We buy tools for a group of gas and district-heating utilities, whose crews join new branches to steel mains in open trenches. We invite designs for a portable machine that cuts the round branch openings with an oxy-fuel torch.

1. Openings 100 to 550 mm across, in walls of 5 to 50 mm, on pipe from 300 mm outside diameter up to flat plate. No opening is wider than half its pipe.
2. Edges square, or bevelled for welding up to 40 degrees with the wide side outside.
3. The torch tip stays 5 to 10 mm from the steel all the way round, with no steering by hand and no programming.
4. It turns either way without limit, at a speed adjustable during the cut from 0.15 to 1.2 rpm.
5. The underside of the pipe is often buried. Nothing may be welded to the pipe, and its coating must survive. The machine must stand unheld up to 5 degrees off the crown.
6. The opening is centred within 2 mm of a punch mark, with 100 mm of adjustment along the pipe after setting down. The crew can take the unlit torch round by hand first.
7. It carries our three-hose machine torch: 22 mm barrel, up to 1 kg. Gas arrives through M12 x 1.25 connectors to GB/T 5107, right-hand for oxygen at up to 7 bar and left-hand for acetylene at up to 1.5 bar.
8. Supply: 220 V single phase, 70 W at most when running.
9. It works outdoors, among grit, spatter and splashes.
10. Two people carry it: 55 kg at most, within 1200 x 650 x 900 mm when stowed.
11. Bearings and seals are catalogue sizes, so that any depot can replace them.
12. We expect to order 300 a year under one framework, at about 25,000 yuan each.

## Design

## What the mains ask of the torch

An opening of radius r in a pipe of radius R falls by R − √(R² − r²) from crown to side. The worst case is 550 mm in a 1,100 mm pipe: 550 − √(550² − 275²) = 74 mm. The torch makes this fall and rise twice a turn.

At 0.15 rpm the largest opening is cut at 0.15 x π x 550 = 259 mm/min, which suits thick wall. At 1.2 rpm the smallest is cut at 377 mm/min.

## Following the saddle

| Option | At the limits | Verdict |
|---|---|---|
| Wheel running on the pipe | Runs through spatter, on a side slope of 30 degrees | Loses |
| Second motor with a controller | Needs programming, and slip rings into an endlessly turning head | Loses, also on price |
| Crank geared two to one | One stroke setting per job | Chosen |

A fixed shaft passes down through the hollow spindle and carries a standing 40-tooth bevel wheel in the head. A 20-tooth pinion in the head rolls round it and turns a crank twice per head turn. The crank's roller, a 625 bearing, runs in a straight groove in a yoke, so the lift is a pure sine. The throw sets from 0 to 48 mm, giving up to 96 mm of lift; zero suits flat plate.

A sine isn't quite a saddle. At half the pipe's diameter it is out by 0.0024 x R, or 1.3 mm on the 1,100 pipe, which fits the 5 mm band.

The yoke carries a 25.4 mm rod, which runs between four waisted rollers. The 1 kg torch alone, at 275 mm, puts 2.7 N m into the rod, or 73 N across rollers 37 mm apart. A sprung pad rubs the rod with 0.3 x 150 = 45 N. It takes most of the slide's weight of about 54 N, so the falling slide pushes less across the gears' backlash.

## Standing on the crown

A column held by a chain needs access under the pipe. Magnets would resist a push better, but on a 300 pipe each holds along a narrow line, through coating and grit. I choose a bridge along the pipe, on two arched steel feet with 3 mm rubber jackets. Bolted-on adapters suit pipe below 800 mm. On a 300 pipe they touch at 150 x 135/183 = 111 mm either side.

The radius bar's tail sets the span. For a 100 mm opening it swings at 375 mm, and the feet's inner faces are 449 mm from mid-span, which leaves 2 x (449 − 375) = 148 mm for centring. Hence a 1,000 mm beam. A tail 50 mm longer would swing at 424 mm and leave only 50 mm.

The beam is 44.45 mm square tube with a 6.35 mm wall, I = 241,000 mm⁴. Carriage and head, about 29 kg, bend it 284 x 955³/(48 x 69,000 x 241,000) = 0.3 mm. Aluminium above and steel at the feet keep the weight low.

## Turning slowly, and slipping first

| Load on the head | N m |
|---|---|
| Gas seals (estimate) | 7 |
| Lifting: (54 + 45) N x 0.048 m x 2 | 9.5 |
| Total | 17 |

The drive is rated at 20 N m. A 68 W, 6,000 rpm motor drives through a 40:1 gearhead, a 30:1 worm and a 74/18 spur pair: 6,000/4,933 = 1.2 rpm. The worm's lead angle of 4.8 degrees holds the head at rest, so there is no brake.

At about 35% efficiency the motor could give 0.108 x 4,933 x 0.35 = 186 N m, against about 75 that the gears bear. The main gear therefore sits between bronze linings and slips at 2 x 0.11 x 5,300 N x 0.0345 m = 40 N m. The slip lies above the bevel gears, so the saddle stays in phase when the head is stopped.

The lifting torque reacts on the fixed shaft. A nut and a side screw in its cap hold about 20 N m (estimate) against 9.5. A jammed slide, though, would put up to 40 − 7 = 33 N m on the shaft and turn it before the hub slips. The cap's grip must be raised above that, or the crank set to the crown afresh after each jam.

For the dry run, a lever's cam presses a sprung two-pin dog down, out of the worm wheel's sleeve. At slip each 4 mm pin carries 40 x 18/74/(2 x 0.0105) = 463 N, or 37 MPa in shear.

The worm's nose and the worm wheel's sleeve run in catalogue liners, because no depot stocks bushes made to drawing. The worm has a flanged liner of 8 x 12 x 12 in a steel bush, and the sleeve has two liners of 12 x 14 x 12. A wheel bore of 20 mm would leave 7.5 − 7 = 0.5 mm of sleeve under the keyway. With 22 mm it is 8.5 − 7 = 1.5 mm of steel, which the 9.7 N m at slip load to 9,700/(2 x π x 7.75² x 1.5) = 17 MPa.

## Gas into a turning head

Hoses straight to the torch would wind up. Instead a brass body stands still round a brass rotor, with a ring gallery for each gas. C360 holds about 62% copper, below the 70% limit for acetylene. Each gallery lies between two O-rings of 54 x 2.5, squeezed 14%. A vent between the gases shows a leak. A fifth ring and a second vent keep oxygen from the greased gears.

Three needle valves turn with the head. Their hoses make one coil, which gives slack to the radius bar; for a cut it hangs on a handle, clear of the pipe. Motor and control box stand still, so one lead joins them. In the box, a transformer and a chopper board feed the 110 V motor.

The direction switch stops the drive and the plug cuts the mains, but neither is an emergency stop. The supply lead therefore comes with a splash-proof switch box, strapped to the outside of the post on the socket's side, within the operator's reach. Its latching stop button and no-volt release cut both mains poles. Freeing the button doesn't set the head turning again; that takes the box's start button. The release's coil takes about 2 W (estimate), and the motor 110 V x 0.3 A = 33 W even where the hub slips. That leaves 35 W for losses in the transformer and board; a 70 VA transformer typically loses under 20 W, so the 70 W hold.

## Reach, bevel and centre

A rack and handwheel set radii from 40 to 318 mm. Leaning the torch 40 degrees with its tip inward moves the tip 57 mm in from the swivel, leaving 343 − 57 = 286 mm of reach. Stops limit the lean to 45 degrees each way.

A sliding point under the spindle finds the punch mark. A second rack moves the carriage 119 mm along the beam, on PTFE-faced strips with gib screws.

## Making 300 a year

| Pieces | Material | Process and what it asks |
|---|---|---|
| Housing, reducer case, head case, back cover, cross holder, post clamp | Aluminium A356 | Sand cast, then milled: 1.2 degree draft, rounded edges |
| Beam, posts | Aluminium 6061-T6 | Sawn, drilled in jigs |
| Gussets and webs | Aluminium 5052-H32 | Laser cut; each web welded to its front gusset |
| Feet, adapters | Steel S235 | Laser cut |
| Jackets | Rubber CR | Pressed; one shape serves both ends of a foot |
| Spindle, main gear, crankshaft, yoke | Steel C45 | Turned, hobbed or milled |
| Worm, pinion shaft, slide rod, rollers | 42CrMo4 | Turned; worm flanks hardened |
| Gas body and rotor | Brass C360 | Turned, drilled, cleaned for oxygen |
| Control box | Steel DC01 | Laser cut, folded, welded |

The price rules out die-casting tools at this volume, and milling the housing from a solid block about 189 x 214 mm in plan. Worm wheel, bevel gears, gearmotor, bearings and valves are bought.

## Assembly and service

1. Bolt up the bridge. Rock each foot about its upper bolt, with the lower one in its slot, until all toes bear, then tighten.
2. Fit the carriage and close it under the beam with two straps.
3. Build head, spindle, gas joint and slip hub as one unit, and raise it into the housing.
4. Fit clutch, worm wheel, lid, worm, motor and box.
5. Add guide, yoke, rod, radius bar and torch. Turn the fixed shaft in its cap until the torch is highest over the crown.

The spindle's bearings slide on and a nut clamps them, so the joint comes apart for new O-rings.

## Check against the brief

| Need | Verdict |
|---|---|
| 1. Openings, pipes | Met for reach and lift: 80 to 636 mm, 96 mm against 74. Cutting 5 to 50 mm wall: to be tested |
| 2. Bevel | Angle: met on plate and over the crown, with 45 degrees. Missed at the sides of wide openings on pipe: the torch keeps its angle to the vertical while the wall slopes by up to 30 degrees, so a square cut is up to 30 degrees off square there, and a bevel changes by as much. Question for the buyer: may the edge keep one angle to the vertical? If not, a second linkage must lean the torch with the wall, for a bevel as far as 40 + 30 = 70 degrees from the vertical; its room and cost are to be worked out. Reach: met at 40 degrees, where a tip 10 mm off the steel cuts at 286 − 10 x tan 40 = 278 mm, against 275 at the outer face. Room between the leaning torch's hoses and the feet at the widest openings: to be tested |
| 3. Tip gap | 1.3 mm error by geometry; with play and backlash, to be tested |
| 4. Turning | Endless, 1.2 rpm: met. 0.15 rpm under load: to be tested |
| 5. Standing | No welding or access below: met. Tips at about atan(63/402) = 8.9 degrees on a 300 pipe (estimate); this and the coating to be tested |
| 6. Centring | Hand turning: met. Adjustment: met with the torch upright, 119 mm of travel at every opening against 100. With it leaning at the widest ones, the hoses' room beside the feet must first be worked out. At the least radius the bar's tail swings at 385 mm, and with the carriage 60 mm off mid-span it reaches 445 mm, inside the feet's 449. There it passes over the feet's lower nuts, 146 mm high, with its underside at 163 − 12.7 − 2.7 = 148 mm on a 300 pipe. Point play about 0.7 mm; 2 mm to be tested |
| 7. Torch, gas | Barrel: met, the ring is reamed to 22 mm. Weight: met, 1 kg is in the slide's 54 N, and the head's 17 N m stay below the hub's 40. Fittings met; each joint to be leak-tested at 10 bar |
| 8. Supply | Met: 220 V; 33 + 2 = 35 W plus losses, under 70 W running |
| 9. Weather | Sealed bearings, gasketed panel; to be tested |
| 10. Carrying | Met without the props: 46.3 kg, about 1050 x 560 x 806 mm. The switch box on the post adds about 0.5 kg and stands out about 100 mm (estimates), which makes 46.8 kg and 525 + 500 + 100 = 1,125 mm. A torch of 1 kg, instead of the model's 0.325, makes it 47.5 kg. With the props, weight and stowed size are to be checked |
| 11. Spares | Met: ball bearings, liners, O-rings and shaft seal are catalogue sizes, and the panel gasket is four lengths of catalogue foam strip, 12 x 2 mm, the side ones halved lengthwise |
| 12. Price | Not costed; the crank, sand castings and stock gears serve it. Parts and labour must be added up against the 25,000 yuan before an offer |

Trade-offs I accept, except the first:

- A push of under 40 N on the panel can tip the machine on a 300 pipe. At the 5 degrees off the crown that the brief allows, 454 x (63 x cos 5 − 402 x sin 5)/740 = 17 N is enough (estimate). Levelling helps but can't be required, and the supply hoses must be led so that they can't pull. A screw prop on each side of the bridge, stood on the ground beside the pipe, must take such a push; reach and weight, within the 7.5 kg to spare, are to be worked out.
- Small openings in thin wall are cut slower than the torch could go.
- The slip hub's nut has only 1.5 mm below the upper bearing, which limits its setting.

The model that follows has neither the props, nor the supply lead with its switch box, nor a second linkage. It can't be released without the props and the switch box, nor before the buyer has answered on the edges.

design.py (build123d, millimetres) builds the pieces and their assembly, and ends with product, the parts list, where each made piece names the folder of its shop programs. Part 1 of 5:

FILE: design.py
"""Automatic pipe hole cutter: a bridge on two arched feet, a turning head, and a crank that lifts the torch twice a turn."""
import functools
from math import acos, asin, atan2, cos, degrees, hypot, pi, radians, sin, sqrt, tan

from build123d import *


# ---------------------------------------------------------------- bridge
SQUARE = 44.45  # beam and posts, 1 3/4 inch
BEAM_WALL = 6.35  # a tube and light gussets over steel feet keep the weight low and near the pipe's axis
BEAM_L, BEAM_Y, BEAM_TOP = 1000, 86, 588
BEAM_FRONT, BEAM_BACK, BEAM_UNDER = BEAM_Y - SQUARE / 2, BEAM_Y + SQUARE / 2, BEAM_TOP - SQUARE
BEAM_END, BEAM_Z = BEAM_L / 2, BEAM_TOP - SQUARE / 2
POST_X, POST_IN, POST_FOOT = BEAM_END - SQUARE / 2, BEAM_END - SQUARE, 118
GUSSET, GUSSET_T, GUSSET_HEEL, WEB_GAP = 215, 4.76, 50, 0.6
GUSSET_OUT = BEAM_END + GUSSET_T
BEAM_BOLTS = [(POST_X, BEAM_Z), (311, BEAM_Z)]
POST_BOLTS = [(POST_X, 531), (POST_X, 391)]
WING_Z = 481
FOOT_BOLTS = (233, 138)
FOOT_TRIM = 2  # the lower bolt's slot lets the jack screw rock the foot 1.2 degrees either way
FOOT_T, FOOT_HALF, TOE_TOP = 6.35, 280, 58
FOOT_IN = POST_IN - FOOT_T
BACK_ARC = [(14, 159), (110, 143), (190, 101)]  # the foot's back, from the horn outward
ANKLE = (235, 73)
HORN = [(0, 182), (54, 247), (124, 247), (124, 149)]
HORN_ROOT = (160, 121)
ADAPTER_HALF, ADAPTER_TOP = 158, 98
ADAPTER_BOLT, ADAPTER_STOP = (143, 75), (150, 105)
RUBBER, SQUEEZE = 3, 0.3
FOOT_SOLE = dict(half=FOOT_HALF, low=FOOT_HALF, radius=170, flank=36)
ADAPTER_SOLE = dict(half=ADAPTER_HALF, low=135, radius=30, flank=60)  # grips a pipe of 250 at 107 either side, well outside the weight
FOOT_JACKET = dict(sole=FOOT_SOLE, start=182, top=(62, 43, 36), bolts=[(192, 42), (227, 24), (264, 17)])
ADAPTER_JACKET = dict(sole=ADAPTER_SOLE, start=82, top=(72, 45, 34), bolts=[(95, 52), (122, 25), (147, 22)])
ANGLE_LONG, ANGLE_SHORT, ANGLE_T, ANGLE_H, ANGLE_Y, JACK_X, JACK_Z = 57.15, 44.45, 6.35, 56, 55, 31, 148
RACK_SQUARE, RACK_FROM, RACK_L, RACK_END, RACK_Z = 9.525, -85, 200, 20, 563
STOP_LEFT = -177

# ---------------------------------------------------------------- carriage; x from the spindle
SPINDLE_X = 60
HOUSING_Z, HOUSING_H, PAD = 557, 54, 1
HOUSING_TOP = HOUSING_Z + HOUSING_H
LEFT, RIGHT, FRONT, REAR, REAR_R = -114, 75, -72, 142, 30
WALL, ROOM_H, ROOM_BACK, GEAR_ROOM, SPOT_FACE = 8, 42, 42, 60, 1.5
STOCK, DRAFT, EDGE, BLEND, CORE_PRINT = 2, 1.2, 3, 2, 25  # on the castings
SLIDE_PLAY = 0.4  # for the beam's mill tolerance; the gib screws take it up, in front and underneath
STRIP_L, STRIP_W, STRIP_T = 28, 12, 1.5  # the carriage slides on PTFE-faced strips
ROOF_Z, LAND_Y, UNDER_GIB_Y = BEAM_TOP + STRIP_T, BEAM_BACK + STRIP_T + 0.02, BEAM_BACK - 7
CHEEK_Y = BEAM_BACK + RACK_SQUARE + 1.25
PLATE_T, PLATE_BACK, PLATE_BOSS = 8, 63, 8
PLATE_Z = HOUSING_Z - PLATE_T
PLATE_SCREWS = [(-106, -64), (-35, -64), (67, -64), (-106, 42), (67, 42)]
PLATE_DOWELS = [(-72, -65), (42, -65)]
STRAPS, STRAP_W, STRAP_T, STRAP_FRONT, STRAP_SCREW_Y, STRAP_PITCH, GIB_Z = (-90, 51), 28, 12, 50, 130, 14, 546.3
HAND_TEETH, HAND_FACE, HAND_STEM, HAND_D, HAND_FLAT = 17, 14, 64, 12, 5.2  # module 1
KNOB_X, KNOB_Y, HAND_TOP = 13, BEAM_BACK + RACK_SQUARE - 1 + HAND_TEETH / 2, 570
KNOB_D, KNOB_H = 49, 39
MODULE, GEAR_TEETH, PINION_TEETH, GEAR_Z, GEAR_FACE = 1.5, 74, 18, 570, 16
LINING_D, LINING_BORE, LINING_T, GEAR_WEB, PRESSURE_T = 84, 54, 0.91, 2.5, 2.66  # the main gear's slip hub
HUB_BORE, HUB_THREAD, HUB_DOWEL, DISC_SPRING_H = 25.02, 35, 22, 2.4
PRESSURE_Z = GEAR_Z + GEAR_WEB + LINING_T
SHAFT_X = -MODULE * (GEAR_TEETH + PINION_TEETH) / 2
LOWER_BEARING, UPPER_BEARING, PILOT_D, PILOT_H = 553, 588, 59, 1.5
HUB_Z = LOWER_BEARING + 12
GEAR_KEY_Z = (HUB_Z + UPPER_BEARING) / 2
SHAFT_SEAL_Z, SHAFT_SEAL_D, SHAFT_SEAL_T = 601, 30, 4
CAP_D, CAP_FLANGE, CAP_H, CAP_T, CAP_PCR, CAP_SCREW_Z, CAP_SCREW_AT = 40, 67, 39, 5, 27, 17, -55
CAP_SCREWS = (-100, 20, 140)
# reducer; x from its upright shaft, z from the housing's top
CASE_LEFT, CASE_RIGHT, CASE_FRONT, CASE_BACK, CASE_H, CASE_FOOT, CASE_STEP, CASE_R = -59, 30, -36, 44, 77, -43, 11, 14
CASE_BORE, CASE_BOSS = 43, 5
CASE_SCREWS, CASE_DOWELS = [(-26, -24), (-26, 24), (18, -27), (18, 27)], [(0, -29), (0, 30)]
WORM_MODULE, WORM_D, WHEEL_TEETH, WHEEL_FACE, WORM_L = 1.25, 15, 30, 10, 24
WORM_LEAD, WORM_X, WORM_Z = pi * WORM_MODULE, -(WORM_D + WORM_MODULE * WHEEL_TEETH) / 2, 45
GEARHEAD = 40  # 6000 rpm / (40 x 30 x 74/18) = 1.2 rpm at the head
WHEEL_Z = HOUSING_TOP + WORM_Z - WHEEL_FACE / 2
WHEEL_BORE, WHEEL_L, WHEEL_KEY_L, SLEEVE_FLANGE = 22, 18, 14, 5
SLEEVE_LINER = 12, 14, 12  # bore, outside, length
LINER_D, LINER_L, LINER_RIM_D, LINER_RIM = 12, 12, 16, 2  # the flanged liner round the worm's nose
SLEEVE_Z = WHEEL_Z - SLEEVE_FLANGE
DOG_Z, DOG_PCR, DOG_KEY_Z = 626, 10.5, 623
KEY, DOG_KEY_L, GEAR_KEY_L, TANG = 5, 22, 18, 4.2  # DIN 6885 keys 5 x 5 (undersize on the hollow spindle), and the slot for the gearhead's tang
SPRING_Z, SPRING_D, SPRING_WIRE, SPRING_FREE = 606, 21, 1.2, 32
SPRING_PILOT_D, SPRING_PILOT_H = 18, 3  # centres the clutch spring on its shoulder
TOP_BEARING, TOP_JOURNAL = 674, 7.5  # the journal ends inside the ring, so that the washer clamps the ring
LID_ROOM_D, LID_ROOM_H = 20, 14  # clears the screw in the pinion shaft's end
LID_D, LID_T, LID_RECESS, LID_PCR, LID_SCREWS = 58, 4, 36, 25, (-130, -10, 110)
CAM_X, CAM_Z, CLUTCH_HALF = 7, 31.5, 30
CAM_THROW, CAM_PIN, CAM_FLAT = 5.2, 5, 4.2
KEEPER_T, KEEPER_HALF, KEEPER_CORNER, KEEPER_CROWN, KEEPER_R, KEEPER_SCREWS = 1.9, 16.5, 24, 27, 19, [(-11, 18), (11, 18)]
DROP_D, TAIL_D, TAIL_L, TAIL_ANGLE = 31, 11, 19, 255  # the clutch lever's teardrop
GRIP_L, GRIP_ROOT, GRIP_END, GRIP_BLEND, GRIP_ROUND = 68, 7, 12, 24, 3
LEVER_STOP, DETENT_R, DETENT_L, DETENT_BALL, DETENT_HOLE = 12.4, 15.5, 14, 3.5, 2.5
BRACKET_T, BRACKET_R, SHELF_Y, SPIGOT_HOLE = 4.76, 5, 118, 28.4
BRACKET_SCREWS = [(-52.5, 71), (21, 68), (21, 21)]
MOTOR_VOLTS, MOTOR_WATTS, RAIL_VOLTS = 110, 68, 99
MOTOR_D, MOTOR_L, GEARHEAD_D, GEARHEAD_L, MOTOR_PCR = 63, 115, 56, 42, 22
# control box; x from its middle, z from its floor, y from its back
BOX_X, BOX_Z, BOX_BACK, BOX_W, BOX_H, BOX_DEEP, BOX_LEAN = -92, 700, 120, 145, 106, 95, 8
BOX_T, BOX_R = 1.21, 1.2
WINDOW_W, WINDOW_H, GASKET_W, GASKET_T, GASKET_SQUEEZE = 129, 78, 12, 2, 0.6
BOX_SCREWS = [(-24, -20), (22, -20), (-24, -50), (22, -50)]
SOCKET_AT = (-52, 29)
GLAND_AT, EARTH_AT, SHELF_EARTH_AT, PANEL_EARTH_AT = (-31, 14), (-45, 62), (-1, -35), (32, 8)
TRAFO_AT, TRAFO_FEET = (-31, 53), [(x, y) for x in (-32.5, 32.5) for y in (-26, 26)]  # EI 78 core
BOARD_AT, BOARD_W, BOARD_H, BOARD_T, BOARD_HOLE, BOARD_GAP = (39.5, 53), 60, 74, 1.6, (21, 32.5), 6
PANEL_W, PANEL_H, PANEL_T, PANEL_SCREW = 141, 103, 1.52, (65, 45.5)
SWITCH_AT, DIAL_AT, LAMP_AT, FUSE_AT = (-35, -31), (32, -20), (11, 22), (52, 23)
SWITCH_KNOB, SPEED_KNOB = 19, 24
TICK, TICK_DEEP = 0.15, 0.3

# ---------------------------------------------------------------- spindle and gas distributor
HEAD_ANGLE = -20
HEAD_TOP, FLANGE_D, FLANGE_T, FLANGE_PCR, HEAD_BORE = 470, 115, 7, 48, 64
FLANGE_SCREWS = (45, 135, 225, 315)
SPINDLE_FOOT, SPINDLE_TOP, SPINDLE_PCR, SPINDLE_SCREWS = 456, 610, 20.5, (0, 90, 270)
ROTOR_Z, ROTOR_BASE_H, ROTOR_D = HEAD_TOP + FLANGE_T, 22.5, 54
BODY_Z, BODY_STEP, BODY_RIM, BODY_LARGE, BODY_ROUND, BODY_PCR, BODY_SCREWS = 500, 524, 527, 104, 4, 45, (60, 135, 225, 300)
CONE_FOOT, CONE_TAPER = 67, 1 / 4  # rotor and body lie on one cone, which flares into the body's flange
INLET_Z, INLET_THREAD = 535, 10
OXYGEN_Z, FUEL_Z, VENT_Z, SEAL_Z = 533, 512, (521.6, 541.5), (505, 518, 528, 538, 545)
PLUG_HOLE, PLUG_L, PLUG_SUNK = 5, 2.4, 0.5
BODY_BORE, RISER_R, DROP_R, OXYGEN_WAY, FUEL_WAY = ROTOR_D + 0.2, 18.5, 33, 4.2, 3.3
OXYGEN_IN, FUEL_IN = -16, 16
VALVE_Z, VALVE_R, OUTLET_R, OUTLET_DROP = 489, 74, 109, 52
VALVES = (207, 180, 153)  # fuel, preheat oxygen, cutting oxygen
FIXED_D, FIXED_NECK, FIXED_FOOT, FIXED_SHOULDER, STEADY_Z = 14.287, 10, 430, 620, SPINDLE_FOOT + 0.3

# ---------------------------------------------------------------- head; z from the crank's axis where it says so
CRANK_Z = 418
HEAD_HALF, HEAD_FRONT, HEAD_BACK, HEAD_UNDER, HEAD_WALL = 59, -52, 44, 376, 10
NECK_HALF, NECK_BACK, NECK_KNEE, NOSE_Y, NOSE_TOP, NOSE_UNDER = 39, -10, 330, -79, 324, 278
NOSE_HEEL, NECK_ARCH = -60, (-53, 310)  # the torch post passes under this arch at the least radii
TUBE_BOSS, TUBE_D, TUBE_IN, TUBE_END = 36, 17.462, 30, 96
COLLAR_Z, POINT_BORE, POINT_Z, POINT_CONE = 88, 9.4, 40, 8
POINT_D = POINT_BORE - 0.06
POINT_L, POINT_HOLE = 125, 110  # the point lifts clear of a pipe of 800, whose crown is 72 high
COVER_T, GABLE_X, GABLE_T, COVER_SCREWS = 7, 34, 20, [(x, z) for x in (-51, 51) for z in (-34, 44)]
HANDLE_D, HANDLE_WALL, HANDLE_R, HANDLE_PIN = 15.875, 2.5, 26, 6
HANDLE_Z, HANDLE_X, HANDLE_BACK, HANDLE_FRONT, HANDLE_END, HANDLE_ROOT = 423, 186, 92, -160, 97, 18
BEVEL_WHEEL, BEVEL_PINION, BEVEL_FACE, BEVEL_PIN = 40, 20, 10, (28, 36.5)
DISC_D, DISC_T, DISC_Y = 72, 5, -58.5
CRANK_ANGLE = -16  # for a cut on pipe, the fixed shaft is turned in its cap until the crank stands upright with the torch over the crown
PIN_ANGLE = -CRANK_ANGLE  # the pinion's pin then points at its hole in the head's side
THROW, THROW_MAX = 2, 48
LEVER_W, LEVER_T, LEVER_SLOT, LEVER_FLOOR, BLOCK_L, SCREW_N = 38, 12, 16, 2, 36, 8.5
LEVER_FROM, LEVER_TO = -BLOCK_L / 2, THROW_MAX + BLOCK_L / 2
END_W, END_H, END_T, RAIL_X, RAIL_SCREWS = LEVER_W, 20, 12, 13.5, (6, 26)
BLOCK_BOSS, SCALE_T, SCALE_W, SCALE_UP, SCALE_SCREWS = 21.5, 0.91, 9, 1.5, (11, 50)
KNURL_SCREW, SCREW_FLAT = 3.6, 2.4
LIFT = THROW * cos(radians(CRANK_ANGLE))
YOKE_Z, YOKE_L, YOKE_H, YOKE_BACK, YOKE_FRONT, YOKE_BOSS, YOKE_NOSE = CRANK_Z + LIFT, 126, 28, -79.5, -96, 36, -124
YOKE_GROOVE, YOKE_DEEP = 16.06, 7  # for a 625 bearing
ROD_D, ROD_Y, ROD_TOP_D, KEYWAY, KEYWAY_DEEP = 25.4, -105, 18, 6.1, 3
GUIDE_KEY, GUIDE_KEY_L, GUIDE_KEY_IN, GUIDE_KEY_Z, ROD_KEYWAY_W, ROD_KEYWAY_DEEP = 8, 22, 4.5, 18, 8.04, 3.5  # two square keys
GUIDE_W, GUIDE_H, GUIDE_T, GUIDE_Z, GUIDE_SCREW, GUIDE_PIN = 96, 62, 12.7, 299, 15, 30
DRAG_HOLE, DRAG_Z, DRAG_STEP, DRAG_D, DRAG_WIRE, DRAG_L, DRAG_FREE = 10, 4, 8, 9.5, 1.6, 20, 28  # the drag pad and its spring of 150 N
ROLLER_D, ROLLER_W, ROLLER_X, ROLLER_Z = 34, 17, 28, 18.5
STUD_D, STUD_NECK, ECCENTRIC = 10, 8.6, 0.4
ROLLER_ROOT, ROLLER_ARC = ROLLER_X - ROD_D / 2 - 0.01, ROD_D / 2 + 0.1
YOKE_SCREW, YOKE_SEAT = 7, 2.5
GUARD_T, GUARD_R, GUARD_H, GUARD_Z, GUARD_FRONT, GUARD_SCREW = 1.52, 1.6, 68, 297, -123, 25
TAG_T, GUARD_TAG, SIDE_TAG, SIDE_TAG_AT, TAG_INSET = 0.61, (90, 56), (70, 72), (-2, 423), 4

# ---------------------------------------------------------------- radius arm and torch
BAR_D, BAR_Y, BAR_Z, BAR_FROM, BAR_L = 25.4, -74, 165, -140, 422
HOLDER_D, HOLDER_FROM, HOLDER_TO, HOLDER_UNDER, HOLDER_OVER, LOCK_OUT = 38, -19, 50, -14, 19, 23
FEED_X, FEED_Z, FEED_D, FEED_BACK, FEED_FRONT, FEED_SEAT = 33, BAR_D / 2 - 1 + HAND_TEETH / 2, 32, -58, -122, -81
ROD_PIN, ROD_PIN_L, ROD_PIN_Z = 6, 36, 2.5
WHEEL_D, WHEEL_H, WHEEL_RIM, FLUTE_D = 38, 30, 14, 13
STOP_X, STOP_D, STOP_W = 243, 34.925, 11
CLAMP_W, CLAMP_LUG, CLAMP_SCREW, CLAMP_UNDER, CLAMP_OVER, CLAMP_WING = 28, 33, 24.5, -15, 42, 22
TORCH_POST_D, TORCH_POST_X, TORCH_POST_Y, TORCH_POST_TOP = 12.7, BAR_FROM + CLAMP_W / 2, -44, 274
ARM_L, ARM_H, ARM_T, BEVEL_Z = 32, 26, 22, 87
RADIUS_IN = HOLDER_FROM - BAR_FROM - CLAMP_W  # the bar runs in until its clamp meets the cross holder
RADIUS_OUT = 185  # and out to the end of its keyway
BAR_KEYWAY = (FEED_X - RADIUS_IN - KEYWAY / 2 - 1, FEED_X + RADIUS_OUT + KEYWAY / 2)
PIVOT_X, RING_X = TORCH_POST_X - ARM_L, 25  # the torch's ring stands inboard of its swivel, so that the bar alone sets radii from 40 to 318
TORCH_X, TORCH_D, TIP_Z, TORCH_L, TORCH_RISE = PIVOT_X + RING_X, 22, 28, 142, 20  # the tip is low enough to keep the arm off the pipe
RING_D, RING_H, RING_NECK, DIAL_D, DIAL_T = 32, 22, 30.3, 46, 2.66
ARM_RECESS, WAVE_GAP = 3, 0.7
BEVEL_MAX, BEVEL_STOP, DIAL_KEY, POST_NECK = 45, 13.5, 8, 8.5
HOSE_D, SLIT = 11, 1.6
BUNDLE_R, TIE_AT, TIE_WAY = 6.4, (-368, -14, 167), (0.3, 0.2, 1)

# ---------------------------------------------------------------- features
X, Y, Z = Vector(1, 0, 0), Vector(0, 1, 0), Vector(0, 0, 1)
BASE = (Align.CENTER, Align.CENTER, Align.MIN)
HUNG = (Align.CENTER, Align.CENTER, Align.MAX)
CUT = Mode.SUBTRACT
PITCH = {2: 0.4, 2.5: 0.45, 3: 0.5, 4: 0.7, 5: 0.8, 6: 1, 8: 1.25, 10: 1.5, 12: 1.75}
CLEAR = {2: 2.4, 3: 3.4, 4: 4.5, 5: 5.5, 6: 6.6, 8: 9, 10: 10.5}
CLINCH = {3: (4.2, 6.3, 1.5), 4: (5.4, 7.9, 2)}  # hole, body and height of self-clinching nuts
POINT = 0.3  # length of a drill's point, in diameters
BACKLASH = 0.12
SEAT, NIP, TIGHT = 0.01, 0.01, 0.02  # m5 under a ball bearing, M7 round it, and round a pressed dowel
SLIP = 0.01  # H7 or g6 at a bearing's other ring, so that no press goes through its balls
FLOAT = 0.2  # behind the second bearing of a shaft, so that the housings' lengths can't preload it
_features = []


def piece(make):
    """Builds a piece once, and keeps its holes, threads, grooves and turned outline with it for the programs."""
    @functools.cache
    @functools.wraps(make)
    def build(*sizes):
        _features.append([])
        part = make(*sizes)
        part.features = _features.pop()
        return part
    return build


def at(origin, out=Z, x=None):
    """The place at origin whose z points along out."""
    return Location(Plane(origin=Vector(origin), z_dir=Vector(out), x_dir=None if x is None else Vector(x)))


def polar(r, angle, z=0):
    return Vector(r * cos(radians(angle)), r * sin(radians(angle)), z)


def spun(points):
    """The solid that an outline of (r, z) sweeps about z."""
    corners = [Vector(r, 0, z) for k, (r, z) in enumerate(points) if (r, z) != points[k - 1]]
    return Solid.revolve(Face(Wire.make_polygon(corners)), 360, Axis.Z)


def block(x0, x1, y0, y1, z0, z1, mode=Mode.ADD):
    with Locations(((x0 + x1) / 2, (y0 + y1) / 2, (z0 + z1) / 2)):
        Box(abs(x1 - x0), abs(y1 - y0), abs(z1 - z0), mode=mode)


def _hole(outline, way, spots, **sizes):
    cutter = spun([(0, 0), *outline])
    add([at(spot, -Vector(way)) * cutter for spot in spots], mode=CUT)
    _features[-1] += [dict(sizes, at=tuple(Vector(spot)), way=tuple(Vector(way))) for spot in spots]


def drilled(d, depth, way, *spots, sink=0):
    """Drilled holes, with a 90 degree countersink of that diameter."""
    mouth = [(sink / 2, 0), (d / 2, (d - sink) / 2)] if sink else [(d / 2, 0)]
    _hole([*mouth, (d / 2, -depth), (0, -depth - POINT * d)], way, spots, kind="drill", d=d, depth=depth, sink=sink)


def tapped(d, depth, way, *spots, pitch=0):
    """Metric threads; the core drill goes two pitches further."""
    pitch = pitch or PITCH[d]
    core = round(d - pitch + 0.01, 2 if d < 4 else 1) - (0.01 if d < 4 else 0)
    floor = depth + 2 * pitch
    _hole([(d / 2, 0), (d / 2, -depth), (core / 2, -depth), (core / 2, -floor), (0, -floor - POINT * core)], way, spots,
          kind="tap", d=d, depth=depth, pitch=pitch, core=core, floor=floor)


def reamed(d, depth, way, *spots):
    """H7 holes with a lead-in."""
    core, floor, lead = round(d - 0.2, 1) if d < 13.2 else round(2 * d - 0.7) / 2, depth + 0.7, 0.3
    _hole([(d / 2 + lead, 0), (d / 2, -lead), (d / 2, -depth), (core / 2, -depth), (core / 2, -floor), (0, -floor - POINT * core)], way, spots,
          kind="ream", d=d, depth=depth, core=core, floor=floor, sink=d + 2 * lead)


def bored(d, depth, way, *spots, lead=0.5, fit=True):
    """Flat-bottomed seats with a lead-in; without fit, a milled counterbore."""
    mouth = [(d / 2 + lead, 0), (d / 2, -lead)] if fit and lead else [(d / 2, 0)]
    _hole([*mouth, (d / 2, -depth), (0, -depth)], way, spots, kind="bore" if fit else "pocket", d=d, depth=depth, lead=lead * fit)


def led_in(d, way, *spots, lead=0.4):
    """A lead-in at the far mouth of a hole."""
    _hole([(d / 2 + lead, 0), (d / 2 - lead, -2 * lead), (0, -2 * lead)], way, spots, kind="lead", d=d, depth=0, lead=lead)


def _broken(points, size):
    """Chamfers the square outside corners of a closed outline that runs anticlockwise."""
    out = []
    for a, b, c in zip(points[-1:] + points, points, points[1:] + points[:1]):
        u, v = Vector(b) - Vector(a), Vector(c) - Vector(b)
        cut = min(size, round(min(u.length, v.length) * 0.3, 1))
        if b[0] and cut >= 0.2 and u.cross(v).Z > 0.999 * u.length * v.length:
            out += [tuple(Vector(b) - u.normalized() * cut)[:2], tuple(Vector(b) + v.normalized() * cut)[:2]]
        else:
            out.append(b)
    return out


def turned(z, *steps, bore=(), edge=0.5):
    """A turned body from z upward. Each step is (diameter, up to z) or (diameter, diameter, up to z); bore likewise."""
    def side(rows):
        points, low = [], z
        for *ds, high in rows:
            points += [(ds[0] / 2, low), (ds[-1] / 2, high)]
            low = high
        return [p for k, p in enumerate(points) if k == 0 or p != points[k - 1]]
    outline = _broken(side(steps) + side(bore or [(0, steps[-1][-1])])[::-1], edge)
    add(spun(outline))
    _features[-1].append(dict(kind="outline", points=outline))


def contoured(*points):
    """A turned body from its outline of (r, z); a third number rounds that corner."""
    section = outline(*points)
    add(Solid.revolve(Plane.XZ * section.face(), 360, Axis.Z))
    _features[-1].append(dict(kind="outline", section=section.face()))


def grooved(d, z0, z1, over, lead=0):
    """A groove down to d in a round of the diameter over; lead slopes its edges, for a seal to ride over."""
    rim = lambda z, way: [(over / 2 - lead / 2, z), (over / 2 + 0.1, z + way * (lead + 0.2))] if lead else [(over / 2 + 0.1, z)]
    add(spun([(d / 2, z0), *rim(z0, -1), *rim(z1, 1)[::-1], (d / 2, z1)]), mode=CUT)
    _features[-1].append(dict(kind="groove", d=d, z0=z0, z1=z1, over=over, lead=lead))


def coved(d, radius, over):
    """A round hollow down to d at z = 0, in a round of the diameter over."""
    Torus(d / 2 + radius, radius, mode=CUT)
    _features[-1].append(dict(kind="cove", d=d, radius=radius, over=over))


def recessed(d, z0, z1, bore):
    """A groove out to d in a bore."""
    add(spun([(bore / 2 - 0.1, z0), (d / 2, z0), (d / 2, z1), (bore / 2 - 0.1, z1)]), mode=CUT)
    _features[-1].append(dict(kind="recess", d=d, z0=z0, z1=z1, bore=bore))


def flatted(x, z0, z1, over):
    """A flat for a set screw, at that x on a round of the diameter over."""
    block(x, x / abs(x) * over, -over, over, z0, z1, CUT)
    _features[-1].append(dict(kind="flat", x=x, z0=z0, z1=z1, over=over))


def knurled(d, z0, z1):
    _features[-1].append(dict(kind="knurl", d=d, z0=z0, z1=z1))


def threaded(d, pitch, z0, z1, male=True):
    """A thread along z, from its free end z0."""
    _features[-1].append(dict(kind="thread", male=male, d=d, pitch=pitch, z0=z0, z1=z1))


def keyed(width, reach, long):
    """A keyway in a bore, on the side of +x."""
    block(0, reach, -width / 2, width / 2, 0, long, CUT)
    _features[-1].append(dict(kind="keyway", width=width, reach=reach, long=long))


def tooth_gap(module, teeth, backlash=BACKLASH):
    """The involute gap between the tooth on +x and the next one."""
    pitch, pressure = module * teeth / 2, radians(20)
    base, root, tip = pitch * cos(pressure), pitch - 1.25 * module, pitch + 1.3 * module
    roll = lambda a: tan(a) - a
    half = lambda r: degrees((pi * module / 2 - backlash) / 2 / pitch + roll(pressure) - roll(acos(min(base / r, 1))))
    low = max(base, root)
    radii = (low, (low + tip) / 2, tip)
    near, far = [polar(r, half(r)) for r in radii], [polar(r, 360 / teeth - half(r)) for r in radii]
    floor = [far[0], *([polar(root, 360 / teeth - half(low)), polar(root, half(low))] if root < low else []), near[0]]
    return Face(Wire([Edge.make_three_point_arc(*near), Edge.make_line(near[2], far[2]), Edge.make_three_point_arc(*far[::-1]),
                      *[Edge.make_line(a, b) for a, b in zip(floor, floor[1:])]]))


def teeth(module, count, z0, z1, helix=0, backlash=BACKLASH):
    """Cuts spur or helical teeth about z; at mid face a tooth lies on +x."""
    gap, long = tooth_gap(module, count, backlash), z1 - z0 + 0.2
    twist = degrees(long * tan(radians(helix)) / (module * count / 2))
    cutter = Solid.extrude_linear_with_rotation(gap, (0, 0, 0), (0, 0, long), twist) if helix else Solid.extrude(gap, Z * long)
    add([Pos(0, 0, z0 - 0.1) * Rot(0, 0, 360 * k / count - twist / 2) * cutter for k in range(count)], mode=CUT)
    _features[-1].append(dict(kind="teeth", module=module, teeth=count, z0=z0, z1=z1, helix=helix, backlash=backlash))


def rack_gaps(start, end, mesh):
    """Places of the module 1 gaps between start and end, one of them at mesh."""
    return [mesh + k * pi for k in range(-200, 200) if start + pi / 2 < mesh + k * pi < end - pi / 2]


def rack(places, pitch_line):
    """Cuts module 1 rack teeth that point up, along x."""
    half = lambda up: pi / 4 + BACKLASH / 2 + up * tan(radians(20))
    gap = Face(Wire.make_polygon([(side * half(up), -15, pitch_line + up) for side, up in ((-1, -1.25), (1, -1.25), (1, 1.1), (-1, 1.1))]))
    cutter = Solid.extrude(gap, Y * 30)
    add([Pos(x, 0, 0) * cutter for x in places], mode=CUT)


def drafted(sketch, plane, up, down=0, edge=0):
    """A cast body that leaves its mould both ways from the plane, with rounded edges."""
    face, halves = plane * sketch.face(), []
    for high in (up, -down):
        if high:
            with BuildPart() as half:
                extrude(face, amount=abs(high), dir=plane.z_dir * (1 if high > 0 else -1), taper=DRAFT)
                if edge:
                    fillet(half.faces().sort_by(Axis(plane.origin, plane.z_dir))[-1 if high > 0 else 0].edges(), edge)
            halves.append(half.part)
    return halves


def outline(*points):
    """A polygon as a sketch; a third number rounds that corner."""
    with BuildSketch() as sketch:
        with BuildLine():
            Polyline(*[p[:2] for p in points], close=True)
        make_face()
        for x, y, r in (p for p in points if len(p) == 3):
            fillet(sketch.vertices().sort_by_distance((x, y, 0))[0], r)
    return sketch.sketch


def oblong(x0, x1, y0, y1, r):
    return outline((x0, y0, r), (x1, y0, r), (x1, y1, r), (x0, y1, r))


def disc(d, x=0, y=0):
    with BuildSketch() as sketch:
        with Locations((x, y)):
            Circle(d / 2)
    return sketch.sketch


def barrel(d, start, end, edge=1.5):
    """A round cast boss whose axis lies on the parting, with crowned ends for draft."""
    long, lean = (Vector(end) - Vector(start)).length, d / 2 * tan(radians(2 * DRAFT))
    body = spun([(0, -lean), (d / 2, 0), (d / 2, long), (0, long + lean)])
    return at(start, Vector(end) - Vector(start)) * body.fillet(edge, body.edges().filter_by(GeomType.CIRCLE).filter_by(lambda e: e.radius > 1))


# ================================================================ bridge
@piece
def make_beam():
    with BuildPart() as beam:
        Box(BEAM_L, SQUARE, SQUARE)
        Box(BEAM_L, SQUARE - 2 * BEAM_WALL, SQUARE - 2 * BEAM_WALL, mode=CUT)
        drilled(CLEAR[10], SQUARE + 1, Y, *[(side * x, -SQUARE / 2, 0) for x, _ in BEAM_BOLTS for side in (-1, 1)])
        tapped(5, 12, -Z, *[(x, 0, SQUARE / 2) for x in stop_screws()])
        tapped(3, 9, -Y, *[(RACK_FROM + x, SQUARE / 2, RACK_Z - BEAM_Z) for x in (RACK_END / 2, RACK_L - RACK_END / 2)])
    return beam.part


def side_draft():
    """How far the housing's sides have leaned in at its channel's roof."""
    return (ROOF_Z - HOUSING_Z + STOCK) * tan(radians(DRAFT))


def stop_screws():
    return STOP_LEFT, round(SPINDLE_X + RIGHT - side_draft() + 4.25 + 0.05, 1)


def beam_rack_gaps():
    return rack_gaps(RACK_END, RACK_L - RACK_END, SPINDLE_X + KNOB_X - RACK_FROM)


@piece
def make_beam_rack():
    with BuildPart() as bar:
        block(0, RACK_L, -RACK_SQUARE / 2, RACK_SQUARE / 2, 0, RACK_SQUARE)
        rack(beam_rack_gaps(), RACK_SQUARE - 1)
        drilled(CLEAR[3], RACK_SQUARE + 1, -Z, (RACK_END / 2, 0, RACK_SQUARE), (RACK_L - RACK_END / 2, 0, RACK_SQUARE), sink=6.8)
    return bar.part


@piece
def make_post():
    """Its wing screw draws it square against the gusset's web, and holds it there while the bolts go in."""
    with BuildPart() as post:
        Box(SQUARE, SQUARE, BEAM_UNDER - POST_FOOT, align=BASE)
        drilled(CLEAR[10], SQUARE + 1, Y, *[(0, -SQUARE / 2, z - POST_FOOT) for _, z in POST_BOLTS])
        drilled(CLEAR[10], SQUARE + 1, -X, *[(SQUARE / 2, 0, z - POST_FOOT) for z in FOOT_BOLTS])
        tapped(8, 18, -X, (SQUARE / 2, 0, WING_Z - POST_FOOT))
    return post.part


@piece
def make_gusset():
    """Its square corner is the origin."""
    shape = outline((0, 0), (-GUSSET, 0), (-GUSSET, -SQUARE), (-GUSSET_HEEL, -GUSSET), (0, -GUSSET))
    with BuildPart() as gusset:
        extrude(shape, amount=GUSSET_T, dir=Z)
        with Locations(*[(x - GUSSET_OUT, z - BEAM_TOP, GUSSET_T) for x, z in BEAM_BOLTS + POST_BOLTS]):
            Hole(CLEAR[10] / 2)
    return gusset.part


@piece
def make_gusset_web():
    """Welded to the front gusset; it stops short of the back one, so that the bolts draw both onto post and beam."""
    with BuildPart() as web:
        block((WEB_GAP - SQUARE) / 2, (SQUARE - WEB_GAP) / 2, -GUSSET, 0, 0, GUSSET_T)
        with Locations((0, WING_Z - BEAM_TOP, GUSSET_T)):
            Hole(CLEAR[8] / 2 + WEB_GAP / 2)
    return web.part


def flip(point):
    return -point[0], point[1]


def sole_knee(off, low, radius, flank, **_):
    """Where a sole's arch, as steep there as flank, turns into its round toe."""
    return low - (radius + off) * sin(radians(flank))


def on_sole(y, off, low, radius, flank, **_):
    """A point of a sole whose toes are lowest at low, or off outside it."""
    reach = low / sin(radians(flank))
    if abs(y) >= sole_knee(off, low, radius, flank):
        return y, RUBBER + radius - sqrt((radius + off) ** 2 - (low - abs(y)) ** 2)
    return y, RUBBER + radius - reach * cos(radians(flank)) + sqrt((reach - radius - off) ** 2 - y ** 2)


def sole_line(sole, start, off=0):
    """Draws a sole from start to its far end, and gives both ends."""
    knee = sole_knee(off, **sole)
    ys = [start, *[y for y in (-knee, knee) if y > start], sole["half"]]
    for a, b in zip(ys, ys[1:]):
        ThreePointArc(*[on_sole(y, off, **sole) for y in (a, (a + b) / 2, b)])
    return on_sole(start, off, **sole), on_sole(sole["half"], off, **sole)


@piece
def make_foot():
    """Lies flat: x across the pipe, y up. On the assembly jig it is rocked about its upper bolt until all toes bear, and then bolted for good."""
    with BuildPart() as foot:
        with BuildSketch():
            with BuildLine():
                sole_line(FOOT_SOLE, -FOOT_HALF)
                for turn in (lambda p: p, flip):
                    Line(turn((FOOT_HALF, RUBBER)), turn((FOOT_HALF, TOE_TOP)))
                    ThreePointArc(turn((FOOT_HALF, TOE_TOP)), turn(ANKLE), turn(BACK_ARC[2]))
                ThreePointArc(*map(flip, BACK_ARC))
                Polyline(flip(BACK_ARC[0]), *HORN)
                ThreePointArc(HORN[-1], HORN_ROOT, BACK_ARC[2])
            make_face()
            with Locations((BEAM_Y, FOOT_BOLTS[0])):
                Circle(CLEAR[10] / 2, mode=CUT)
            with Locations((BEAM_Y, FOOT_BOLTS[1])):
                SlotCenterToCenter(2 * FOOT_TRIM, CLEAR[10], mode=CUT)
            with Locations(ADAPTER_BOLT, ADAPTER_STOP, flip(ADAPTER_BOLT), flip(ADAPTER_STOP)):
                Circle(CLEAR[8] / 2, mode=CUT)
        extrude(amount=FOOT_T)
        drilled(CLEAR[5], FOOT_T + 1, -Z, *[(side * y, z, FOOT_T) for y, z in FOOT_JACKET["bolts"] for side in (-1, 1)])
    return foot.part


@piece
def make_adapter():
    """For pipe from 250 across."""
    with BuildPart() as adapter:
        with BuildSketch():
            with BuildLine():
                first, last = sole_line(ADAPTER_SOLE, -ADAPTER_HALF)
                Polyline(last, (ADAPTER_HALF, ADAPTER_TOP), (-ADAPTER_HALF, ADAPTER_TOP), first)
            make_face()
            with Locations(ADAPTER_BOLT, flip(ADAPTER_BOLT)):
                Circle(CLEAR[8] / 2, mode=CUT)
        extrude(amount=FOOT_T)
        drilled(CLEAR[5], FOOT_T + 1, -Z, *[(side * y, z, FOOT_T) for y, z in ADAPTER_JACKET["bolts"] for side in (-1, 1)])
    return adapter.part


def jacket_side(sole, start, top, off, past=0, **_):
    """The band between the sole, or off outside it, and the jacket's upper edge."""
    upper = [(y, z + past) for y, z in zip((start, (start + sole["half"]) / 2, sole["half"]), top)]
    with BuildSketch() as side:
        with BuildLine():
            first, last = sole_line(sole, start, off)
            ThreePointArc(*upper)
            Line(first, upper[0])
            Line(last, upper[2])
        make_face()
    return side.sketch


def jacket_moulding(sizes):
    """A rubber channel that is drawn over a sole."""
    outside, slot = jacket_side(off=RUBBER, **sizes), jacket_side(off=0, past=1, **sizes)
    with BuildPart() as jacket:
        extrude(outside, amount=FOOT_T / 2 + RUBBER, both=True)
        extrude(slot, amount=FOOT_T / 2, both=True, mode=CUT)
    return jacket.part


def jacket(sizes):
    moulding = jacket_moulding(sizes)
    with BuildPart() as rubber:
        add(moulding)
        drilled(CLEAR[5], FOOT_T + 2 * RUBBER + 1, -Z, *[(y, z, FOOT_T / 2 + RUBBER) for y, z in sizes["bolts"]])
    return rubber.part


@piece
def make_foot_jacket():
    return jacket(FOOT_JACKET)


@piece
def make_adapter_jacket():
    return jacket(ADAPTER_JACKET)


@piece
def make_foot_angle():
    """Welded to the foot; its screw, locked between two nuts, bears on the post."""
    with BuildPart() as angle:
        block(0, ANGLE_LONG, 0, ANGLE_T, -ANGLE_H / 2, ANGLE_H / 2)
        block(0, ANGLE_T, 0, ANGLE_SHORT, -ANGLE_H / 2, ANGLE_H / 2)
        drilled(CLEAR[8], ANGLE_T + 1, X, (0, JACK_X, 0))
    return angle.part


# ================================================================ carriage
def housing_room():
    """The gear room in plan, with a boss round each screw and dowel of the bottom plate."""
    with BuildSketch() as room:
        with Locations(((LEFT + RIGHT) / 2, (FRONT + WALL + ROOM_BACK) / 2)):
            Rectangle(RIGHT - LEFT - 2 * WALL, ROOM_BACK - FRONT - WALL)
        Circle(GEAR_ROOM)
        with Locations(*PLATE_SCREWS, *PLATE_DOWELS):
            Circle(WALL - 1, mode=CUT)
        fillet(room.vertices(), 4.5)
    return room.sketch


HOUSING_PARTING = Plane.XY.offset(-STOCK)


@functools.cache
def housing_hollows():
    """The gear room, with the upper bearing's boss hanging into it, and the beam's channel out to its core prints."""
    room = drafted(housing_room(), HOUSING_PARTING, ROOM_H + STOCK, edge=2)[0]
    boss = drafted(disc(GEAR_ROOM), Plane.XY.offset(ROOM_H), 0, HOUSING_Z + ROOM_H - UPPER_BEARING + STOCK)[0]
    lean, roof, step = 0.8, BEAM_TOP - HOUSING_Z - STOCK, HAND_TOP - HOUSING_Z - STOCK
    section = outline((BEAM_FRONT + STOCK, -STOCK), (CHEEK_Y - STOCK, -STOCK), (CHEEK_Y - STOCK - lean, step - 0.5, 3), (BEAM_BACK - STOCK, step - 0.5, 3),
                      (BEAM_BACK - STOCK - lean, roof, 3), (BEAM_FRONT + STOCK + lean, roof, 3))
    with BuildPart() as channel:
        extrude(Plane.YZ * section, amount=CORE_PRINT - LEFT, both=True)
        add(drafted(oblong(LEFT - CORE_PRINT, RIGHT + CORE_PRINT, 0, REAR, 2), HOUSING_PARTING, HOUSING_H), mode=Mode.INTERSECT)
    room -= boss
    return room.fillet(BLEND, room.faces().sort_by(Axis.Z)[-1].inner_wires().edges()), channel.part


@functools.cache
def housing_casting(cored=True):
    """Parted at its open underside; z from the machined underside."""
    parting, top = HOUSING_PARTING, HOUSING_H - PAD
    plan = outline((LEFT, FRONT, 4), (RIGHT, FRONT, 4), (RIGHT, REAR, REAR_R), (LEFT, REAR, REAR_R))
    cheek = outline((LEFT + 6, CHEEK_Y - STOCK, 3), (RIGHT - 6, CHEEK_Y - STOCK, 3), (RIGHT - 14, REAR - 5, 8), (RIGHT - 30, REAR - 1, 20),
                    (LEFT + 30, REAR - 1, 20), (LEFT + 14, REAR - 5, 8))
    shell, lip = drafted(plan, parting, top + STOCK, edge=EDGE), drafted(cheek, parting, 0, HOUSING_Z - BEAM_UNDER)
    seats = [oblong(SHAFT_X + CASE_FOOT + 2, SHAFT_X + CASE_RIGHT + 1, CASE_FRONT - 1, CASE_BACK + 1, 4), disc(CAP_FLANGE + 1), disc(24, KNOB_X, KNOB_Y)]
    pads = [drafted(seat, Plane.XY.offset(top - 1), 1 + PAD + STOCK)[0] for seat in seats]
    hollows = housing_hollows()
    with BuildPart() as casting:
        add(shell + lip + pads)
        fillet(casting.faces().filter_by(Plane.XY).filter_by_position(Axis.Z, top - 0.1, top + 0.1)[0].inner_wires().edges(), BLEND)
        if cored:
            add(hollows, mode=CUT)
    return casting.part


@piece
def make_housing():
    casting = housing_casting()
    under, seat = BEAM_UNDER - HOUSING_Z - SLIDE_PLAY, UPPER_BEARING - HOUSING_Z
    with BuildPart() as housing:
        add(casting)
        block(-150, 150, -100, 150, HOUSING_H, 70, CUT)
        block(-150, 150, -100, CHEEK_Y, -30, 0, CUT)
        block(-150, 150, 100, 150, -30, under, CUT)
        block(-150, 150, BEAM_FRONT - SLIDE_PLAY, LAND_Y, 0, ROOF_Z - HOUSING_Z, CUT)
        block(-150, 150, BEAM_BACK, CHEEK_Y, 0, HAND_TOP - HOUSING_Z, CUT)
        with Locations((0, 0, seat)):
            Cylinder(GEAR_ROOM / 2 + 1, 5, align=HUNG, mode=CUT)
        bored(47 + SLIP, 12 + FLOAT, Z, (0, 0, seat))  # 6005
        bored(42, HOUSING_H - seat - 12 + 3, Z, (0, 0, seat + 12 + FLOAT), lead=0)
        led_in(42, -Z, (0, 0, HOUSING_H))
        bored(SHAFT_SEAL_D - 2 * TIGHT, HOUSING_TOP - SHAFT_SEAL_Z, -Z, (SHAFT_X, 0, HOUSING_H))
        bored(26, SHAFT_SEAL_Z - HOUSING_Z - ROOM_H + 0.5, -Z, (SHAFT_X, 0, SHAFT_SEAL_Z - HOUSING_Z), fit=False)
        bored(21, HAND_TOP - HOUSING_Z - under, Z, (KNOB_X, KNOB_Y, under), fit=False)
        reamed(HAND_D, HOUSING_TOP - HAND_TOP + 1, -Z, (KNOB_X, KNOB_Y, HOUSING_H))
        tapped(6, 15, Z, *[(x, y, 0) for x, y in PLATE_SCREWS], *[(x + s * STRAP_PITCH / 2, STRAP_SCREW_Y, under) for x in STRAPS for s in (-1, 1)])
        reamed(5 - TIGHT, 9, Z, *[(x, y, 0) for x, y in PLATE_DOWELS])
        drilled(CLEAR[6], HOUSING_H - ROOM_H + 0.5, -Z, *[(SHAFT_X + x, y, HOUSING_H) for x, y in CASE_SCREWS])
        bored(16, 2 + SPOT_FACE, Z, *[(SHAFT_X + x, y, ROOM_H - 2) for x, y in CASE_SCREWS], fit=False)
        reamed(5 - TIGHT, 7, -Z, *[(SHAFT_X + x, y, HOUSING_H) for x, y in CASE_DOWELS])
        tapped(4, 8, -Z, *[polar(CAP_PCR, a, HOUSING_H) for a in CAP_SCREWS])
    return housing.part


@piece
def make_bottom_plate():
    notch, inner = STRAP_FRONT - 0.5, [STRAPS[0] + STRAP_W / 2 + 0.5, STRAPS[1] - STRAP_W / 2 - 0.5]
    plan = outline((LEFT, FRONT, 4), (RIGHT, FRONT, 4), (RIGHT, notch, 2), (inner[1] - 3, notch, 3.5), (inner[1] - 3, PLATE_BACK, 2),
                   (inner[0] + 3, PLATE_BACK, 2), (inner[0] + 3, notch, 3.5), (LEFT, notch, 2))
    top, seat = PLATE_T + PLATE_BOSS, LOWER_BEARING - PLATE_Z
    with BuildPart() as plate:
        extrude(plan, amount=PLATE_T, dir=Z)
        Cylinder(29, top, align=BASE)
        with Locations((SHAFT_X, 0, 0)):
            Cylinder(19, seat + 8, align=BASE)
        bored(47 - NIP, top - seat, -Z, (0, 0, top))  # 6005
        bored(41, seat + 0.5, -Z, (0, 0, seat), fit=False)
        bored(PILOT_D, PILOT_H + 0.5, Z, (0, 0, 0), lead=0.3)  # centres the distributor body on the spindle
        bored(28 + SLIP, 8, -Z, (SHAFT_X, 0, seat + 8))  # 6001
        bored(22, 1, -Z, (SHAFT_X, 0, seat), fit=False)
        drilled(CLEAR[6], PLATE_T + 0.5, -Z, *[(x, y, PLATE_T) for x, y in PLATE_SCREWS])
        drilled(CLEAR[5], PLATE_T + 0.5, -Z, *[polar(BODY_PCR, a, PLATE_T) for a in BODY_SCREWS])
        reamed(5 + TIGHT, PLATE_T + 0.5, -Z, *[(x, y, PLATE_T) for x, y in PLATE_DOWELS])
    return plate.part


@piece
def make_strap():
    """Closes the housing's channel under the beam; one gib screw presses the beam against the rear lug, the other against the roof. z from the cheek."""
    with BuildPart() as strap:
        block(-STRAP_W / 2, STRAP_W / 2, STRAP_FRONT, STRAP_SCREW_Y + 7, -STRAP_T, 0)
        for y0, y1 in ((STRAP_FRONT, BEAM_FRONT - 0.5), (LAND_Y, CHEEK_Y)):
            block(-STRAP_W / 2, STRAP_W / 2, y0, y1, 0, HOUSING_Z - BEAM_UNDER - 0.5)
        tapped(10, STRAP_T + 3, Z, (0, UNDER_GIB_Y, -STRAP_T))
        drilled(CLEAR[6], STRAP_T + 0.5, -Z, *[(s * STRAP_PITCH / 2, STRAP_SCREW_Y, 0) for s in (-1, 1)])
        tapped(5, BEAM_FRONT - STRAP_FRONT + 1.5, Y, (0, STRAP_FRONT, GIB_Z - BEAM_UNDER + SLIDE_PLAY))
    return strap.part


@piece
def make_hand_pinion():
    """For centring and for the radius; the teeth lie below z = 0."""
    with BuildPart() as pinion:
        turned(-HAND_FACE, (HAND_TEETH + 2, 0), (HAND_D - 0.05, HAND_STEM))
        flatted(HAND_FLAT, HAND_STEM - 20, HAND_STEM - 6, HAND_D)
        teeth(1, HAND_TEETH, -HAND_FACE, 0)
    return pinion.part


def flutes(d):
    return [tuple(polar(d / 2 + 4.5, 22.5 + 45 * k)) for k in range(8)]


def lobed_wheel(d, high, hub, deep, screw):
    """A handwheel with eight finger flutes, on a hub."""
    with BuildPart() as wheel:
        turned(0, (hub, high - WHEEL_RIM), (d, high), edge=1.5)
        with Locations(*[(x, y, high) for x, y, _ in flutes(d)]):
            Cylinder(FLUTE_D / 2, WHEEL_RIM, align=HUNG, mode=CUT)
        reamed(HAND_D, deep, Z, (0, 0, 0))
        tapped(5, hub / 2 - 4, -X, (hub / 2, 0, screw))
    return wheel.part


@piece
def make_centring_knob():
    return lobed_wheel(KNOB_D, KNOB_H, 24, 25, 12)


@piece
def make_handwheel():
    return lobed_wheel(WHEEL_D, WHEEL_H, 24, 24, 8)

# ================================================================ reducer and clutch
@functools.cache
def reducer_casting(cored=True):
    """Parted through its upright bore, which is cored."""
    under, top = -STOCK - 1, CASE_H + STOCK + 1
    side = outline((CASE_FOOT, under, 1.5), (CASE_RIGHT, under, 1.5), (CASE_RIGHT, top, 3), (CASE_LEFT, top, 3),
                   (CASE_LEFT, CASE_STEP, CASE_R), (CASE_FOOT, CASE_STEP, 2))
    with BuildSketch() as face:
        with Locations(((WORM_X + 10) / 2, WORM_Z)):
            SlotCenterToCenter(10 - WORM_X, 35)
        with Locations((CAM_X, CAM_Z)):
            Circle(20)
        fillet(face.vertices().group_by(Axis.Y)[0], 4)
    body = drafted(side, Plane.XZ, -CASE_FRONT, 0, 1.2) + drafted(side, Plane.XZ, 0, CASE_BACK + STOCK)
    boss = drafted(face.sketch, Plane.XZ.offset(-CASE_FRONT), CASE_BOSS + STOCK)
    with BuildPart() as casting:
        add(body + boss)
        fillet(casting.faces().filter_by(Plane.XZ).sort_by(Axis.Y)[1].inner_wires().edges(), BLEND)
        if cored:
            Cylinder(CASE_BORE / 2 - STOCK, 3 * CASE_H, mode=CUT)
    return casting.part


@piece
def make_reducer_case():
    """Filled with semi-fluid worm gear grease through its lid, over the shaft's seal; its joint faces take sealing compound."""
    casting, face = reducer_casting(), CASE_FRONT - CASE_BOSS
    with BuildPart() as case:
        add(casting)
        block(-70, 40, face, CASE_BACK, 0, CASE_H, Mode.INTERSECT)
        bored(CASE_BORE, CASE_H / 2 + 1, -Z, (0, 0, CASE_H))
        bored(CASE_BORE + 1, CASE_H / 2, Z, (0, 0, 0), fit=False)
        reamed(20, CASE_BACK - face + 1, -Y, (WORM_X, CASE_BACK, WORM_Z))
        led_in(20, Y, (WORM_X, face, WORM_Z))
        drilled(22, CASE_BACK - BUSH_SEAT, -Y, (WORM_X, CASE_BACK, WORM_Z))  # the bush's head seats on its cone
        bored(28 + SLIP, 9, -Y, (WORM_X, CASE_BACK, WORM_Z))  # 6902 and the gearhead's spigot
        reamed(18, 30, Y, (CAM_X, face, CAM_Z))
        tapped(3, 8, Y, *[(CAM_X + x, face, CAM_Z + z) for x, z in KEEPER_SCREWS])
        tapped(3, 9, -Z, *[polar(LID_PCR, a, CASE_H) for a in LID_SCREWS])
        tapped(5, 13, -Y, *[(x, CASE_BACK, z) for x, z in BRACKET_SCREWS])
        tapped(6, 11, Z, *[(x, y, 0) for x, y in CASE_SCREWS])
        reamed(5 + TIGHT, 7, Z, *[(x, y, 0) for x, y in CASE_DOWELS])
    return case.part


@piece
def make_reducer_lid():
    foot = TOP_BEARING - HOUSING_TOP - CASE_H
    with BuildPart() as lid:
        turned(foot, (CASE_BORE - 0.05, 0), (LID_D, LID_T), bore=[(26 + SLIP, foot + 8 + FLOAT), (LID_ROOM_D, foot + LID_ROOM_H), (0, LID_T - 1), (LID_RECESS, LID_T)])  # 6000
        drilled(CLEAR[3], LID_T + 0.1, -Z, *[polar(LID_PCR, a, LID_T) for a in LID_SCREWS], sink=6.8)
    return lid.part


WORM_BEARING, WORM_NOSE, BUSH_SEAT, WORM_ROOT = CASE_BACK - 9, -24, -27, WORM_D - 2.5 * WORM_MODULE
WORM_JOURNALS = [(7.95, WORM_NOSE - 11, WORM_NOSE), (15 + SEAT, WORM_BEARING, WORM_BEARING + 7)]  # diameter, from, to


def worm_gap(d):
    """Half the groove's width at that diameter."""
    return WORM_LEAD / 4 + BACKLASH / 6 + (d - WORM_D) / 2 * tan(radians(20))


@piece
def make_worm():
    """One start, right-handed; z runs from the bush to the gearhead, and a groove crosses +x at z = 0."""
    tip, root, ((nose, start, _), (seat, _, end)) = WORM_D + 2 * WORM_MODULE, WORM_ROOT, WORM_JOURNALS
    groove = Face(Wire.make_polygon([(d / 2, 0, side * worm_gap(d)) for d, side in ((root, -1), (tip + 0.4, -1), (tip + 0.4, 1), (root, 1))]))
    turn = Solid.sweep(groove, Edge.make_helix(WORM_LEAD, WORM_LEAD, root / 2), is_frenet=True)
    with BuildPart() as worm:
        turned(start, (nose, WORM_NOSE), (11, -WORM_L / 2), (tip, WORM_BEARING), (seat, end))
        grooved(11, WORM_L / 2, WORM_L / 2 + 9, tip)
        for k in range(-4, 4):
            add(Pos(0, 0, k * WORM_LEAD) * turn, mode=CUT)
        block(-TANG / 2, TANG / 2, -10, 10, end - 6, end, CUT)
    return worm.part


@piece
def make_worm_bush():
    """Holds the liner in which the worm's nose runs. The liner's flange takes the worm's thrust in one direction, and the ball bearing in the other."""
    seat, long = [y - CASE_FRONT + CASE_BOSS for y in (BUSH_SEAT, WORM_NOSE - FLOAT)]
    cone = lambda d: seat - POINT * (22 - d)
    with BuildPart() as bush:
        turned(0, (20.04, cone(20.04)), (20.04, 21.8, cone(21.8)), (21.8, long))
        bored(LINER_RIM_D + 0.2, LINER_RIM, -Z, (0, 0, long), fit=False)
        bored(LINER_D - TIGHT, LINER_L - LINER_RIM + 0.5, -Z, (0, 0, long - LINER_RIM))
    return bush.part


WHEEL_KEY_W, WHEEL_KEY_Z, WHEEL_KEY_R = 6, SLEEVE_FLANGE + WHEEL_L / 2, WHEEL_BORE / 2 - 2.5  # a flat key 6 x 4


@piece
def make_wheel_sleeve():
    """Carries the worm wheel, and runs loose on its shaft in two liners, the upper of which stands out by 1; the dog's pins enter the holes underneath."""
    high = TOP_BEARING - SLEEVE_Z - 1.1
    with BuildPart() as sleeve:
        turned(0, (30, SLEEVE_FLANGE), (WHEEL_BORE + 0.03, SLEEVE_FLANGE + WHEEL_L), (WHEEL_BORE + 0.03, WHEEL_BORE - 1, high), edge=0.4)
        reamed(SLEEVE_LINER[1] - TIGHT, high + 1, -Z, (0, 0, high))
        led_in(SLEEVE_LINER[1], Z, (0, 0, 0))
        with BuildSketch(Plane.YZ.offset(WHEEL_KEY_R)):
            with Locations((0, WHEEL_KEY_Z)):
                SlotOverall(WHEEL_KEY_L, WHEEL_KEY_W, rotation=90)
        extrude(amount=5, mode=CUT)
        reamed(4.1, SLEEVE_FLANGE + 0.5, Z, *[polar(DOG_PCR, 30 + 60 * k) for k in range(6)])
    return sleeve.part


@piece
def make_pinion_shaft():
    """z from its lower end. The lower bearing is pressed on at the bench; the top one slides on in the case, and a screw clamps it to its shoulder."""
    z = lambda height: height - LOWER_BEARING
    face, end = (z(GEAR_Z - 2), z(GEAR_Z + GEAR_FACE + 2)), z(TOP_BEARING) + TOP_JOURNAL
    with BuildPart() as shaft:
        turned(0, (12 + SEAT, 8), (16.5, face[0]), (MODULE * (PINION_TEETH + 2), face[1]), (22, z(SPRING_Z)),
               (SPRING_PILOT_D, z(SPRING_Z) + SPRING_PILOT_H), (13.95, z(SLEEVE_Z)), (11.95, z(TOP_BEARING)), (10 - SLIP, end))
        teeth(MODULE, PINION_TEETH, *face)
        with BuildSketch(Plane.YZ.offset(4)):
            with Locations((0, z(DOG_KEY_Z) + DOG_KEY_L / 2)):
                SlotOverall(DOG_KEY_L, KEY, rotation=90)
        extrude(amount=5, mode=CUT)
        tapped(5, 10, -Z, (0, 0, end))
    return shaft.part


DOG_H = SLEEVE_Z - DOG_Z - 0.3
DOG_FLANGE = HOUSING_TOP + CAM_Z + CAM_THROW * sin(radians(CLUTCH_HALF)) - CAM_PIN / 2 - DOG_Z


@piece
def make_dog():
    with BuildPart() as dog:
        turned(0, (28, DOG_FLANGE - 5), (CASE_BORE - 2, DOG_FLANGE), (30, DOG_H), bore=[(14, DOG_H)])
        keyed(KEY + 0.04, 9.3, DOG_H)
        reamed(4 - TIGHT, 8, -Z, (0, DOG_PCR, DOG_H), (0, -DOG_PCR, DOG_H))
    return dog.part


@piece
def make_clutch_spring():
    with BuildPart() as spring:
        Cylinder(SPRING_D / 2, DOG_Z - SPRING_Z, align=BASE)
        Cylinder(SPRING_D / 2 - SPRING_WIRE, DOG_Z - SPRING_Z, align=BASE, mode=CUT)
    return spring.part


CAM_L, LEVER_HUB, LEVER_RELIEF = 19, 12, 4
LEVER_Y = KEEPER_T + 0.7  # in front of the case's boss, on the wave washer


@piece
def make_clutch_cam():
    """z points out of the case; its pin presses the dog down."""
    with BuildPart() as cam:
        turned(-CAM_L, (17.95, 0), (9.98, LEVER_Y + LEVER_HUB - 4))
        flatted(-CAM_FLAT, LEVER_Y + 1, LEVER_Y + LEVER_HUB, 10)
        reamed(CAM_PIN - TIGHT, 10, Z, (-CAM_THROW, 0, -CAM_L))
    return cam.part


def keeper_slot():
    """The arc in which the lever's stop pin runs."""
    with BuildSketch() as slot:
        with BuildLine():
            path = CenterArc((0, 0), LEVER_STOP, 90 - CLUTCH_HALF + 0.6, 2 * CLUTCH_HALF - 1.2)
        SlotArc(path, 4.4)
    return slot.sketch
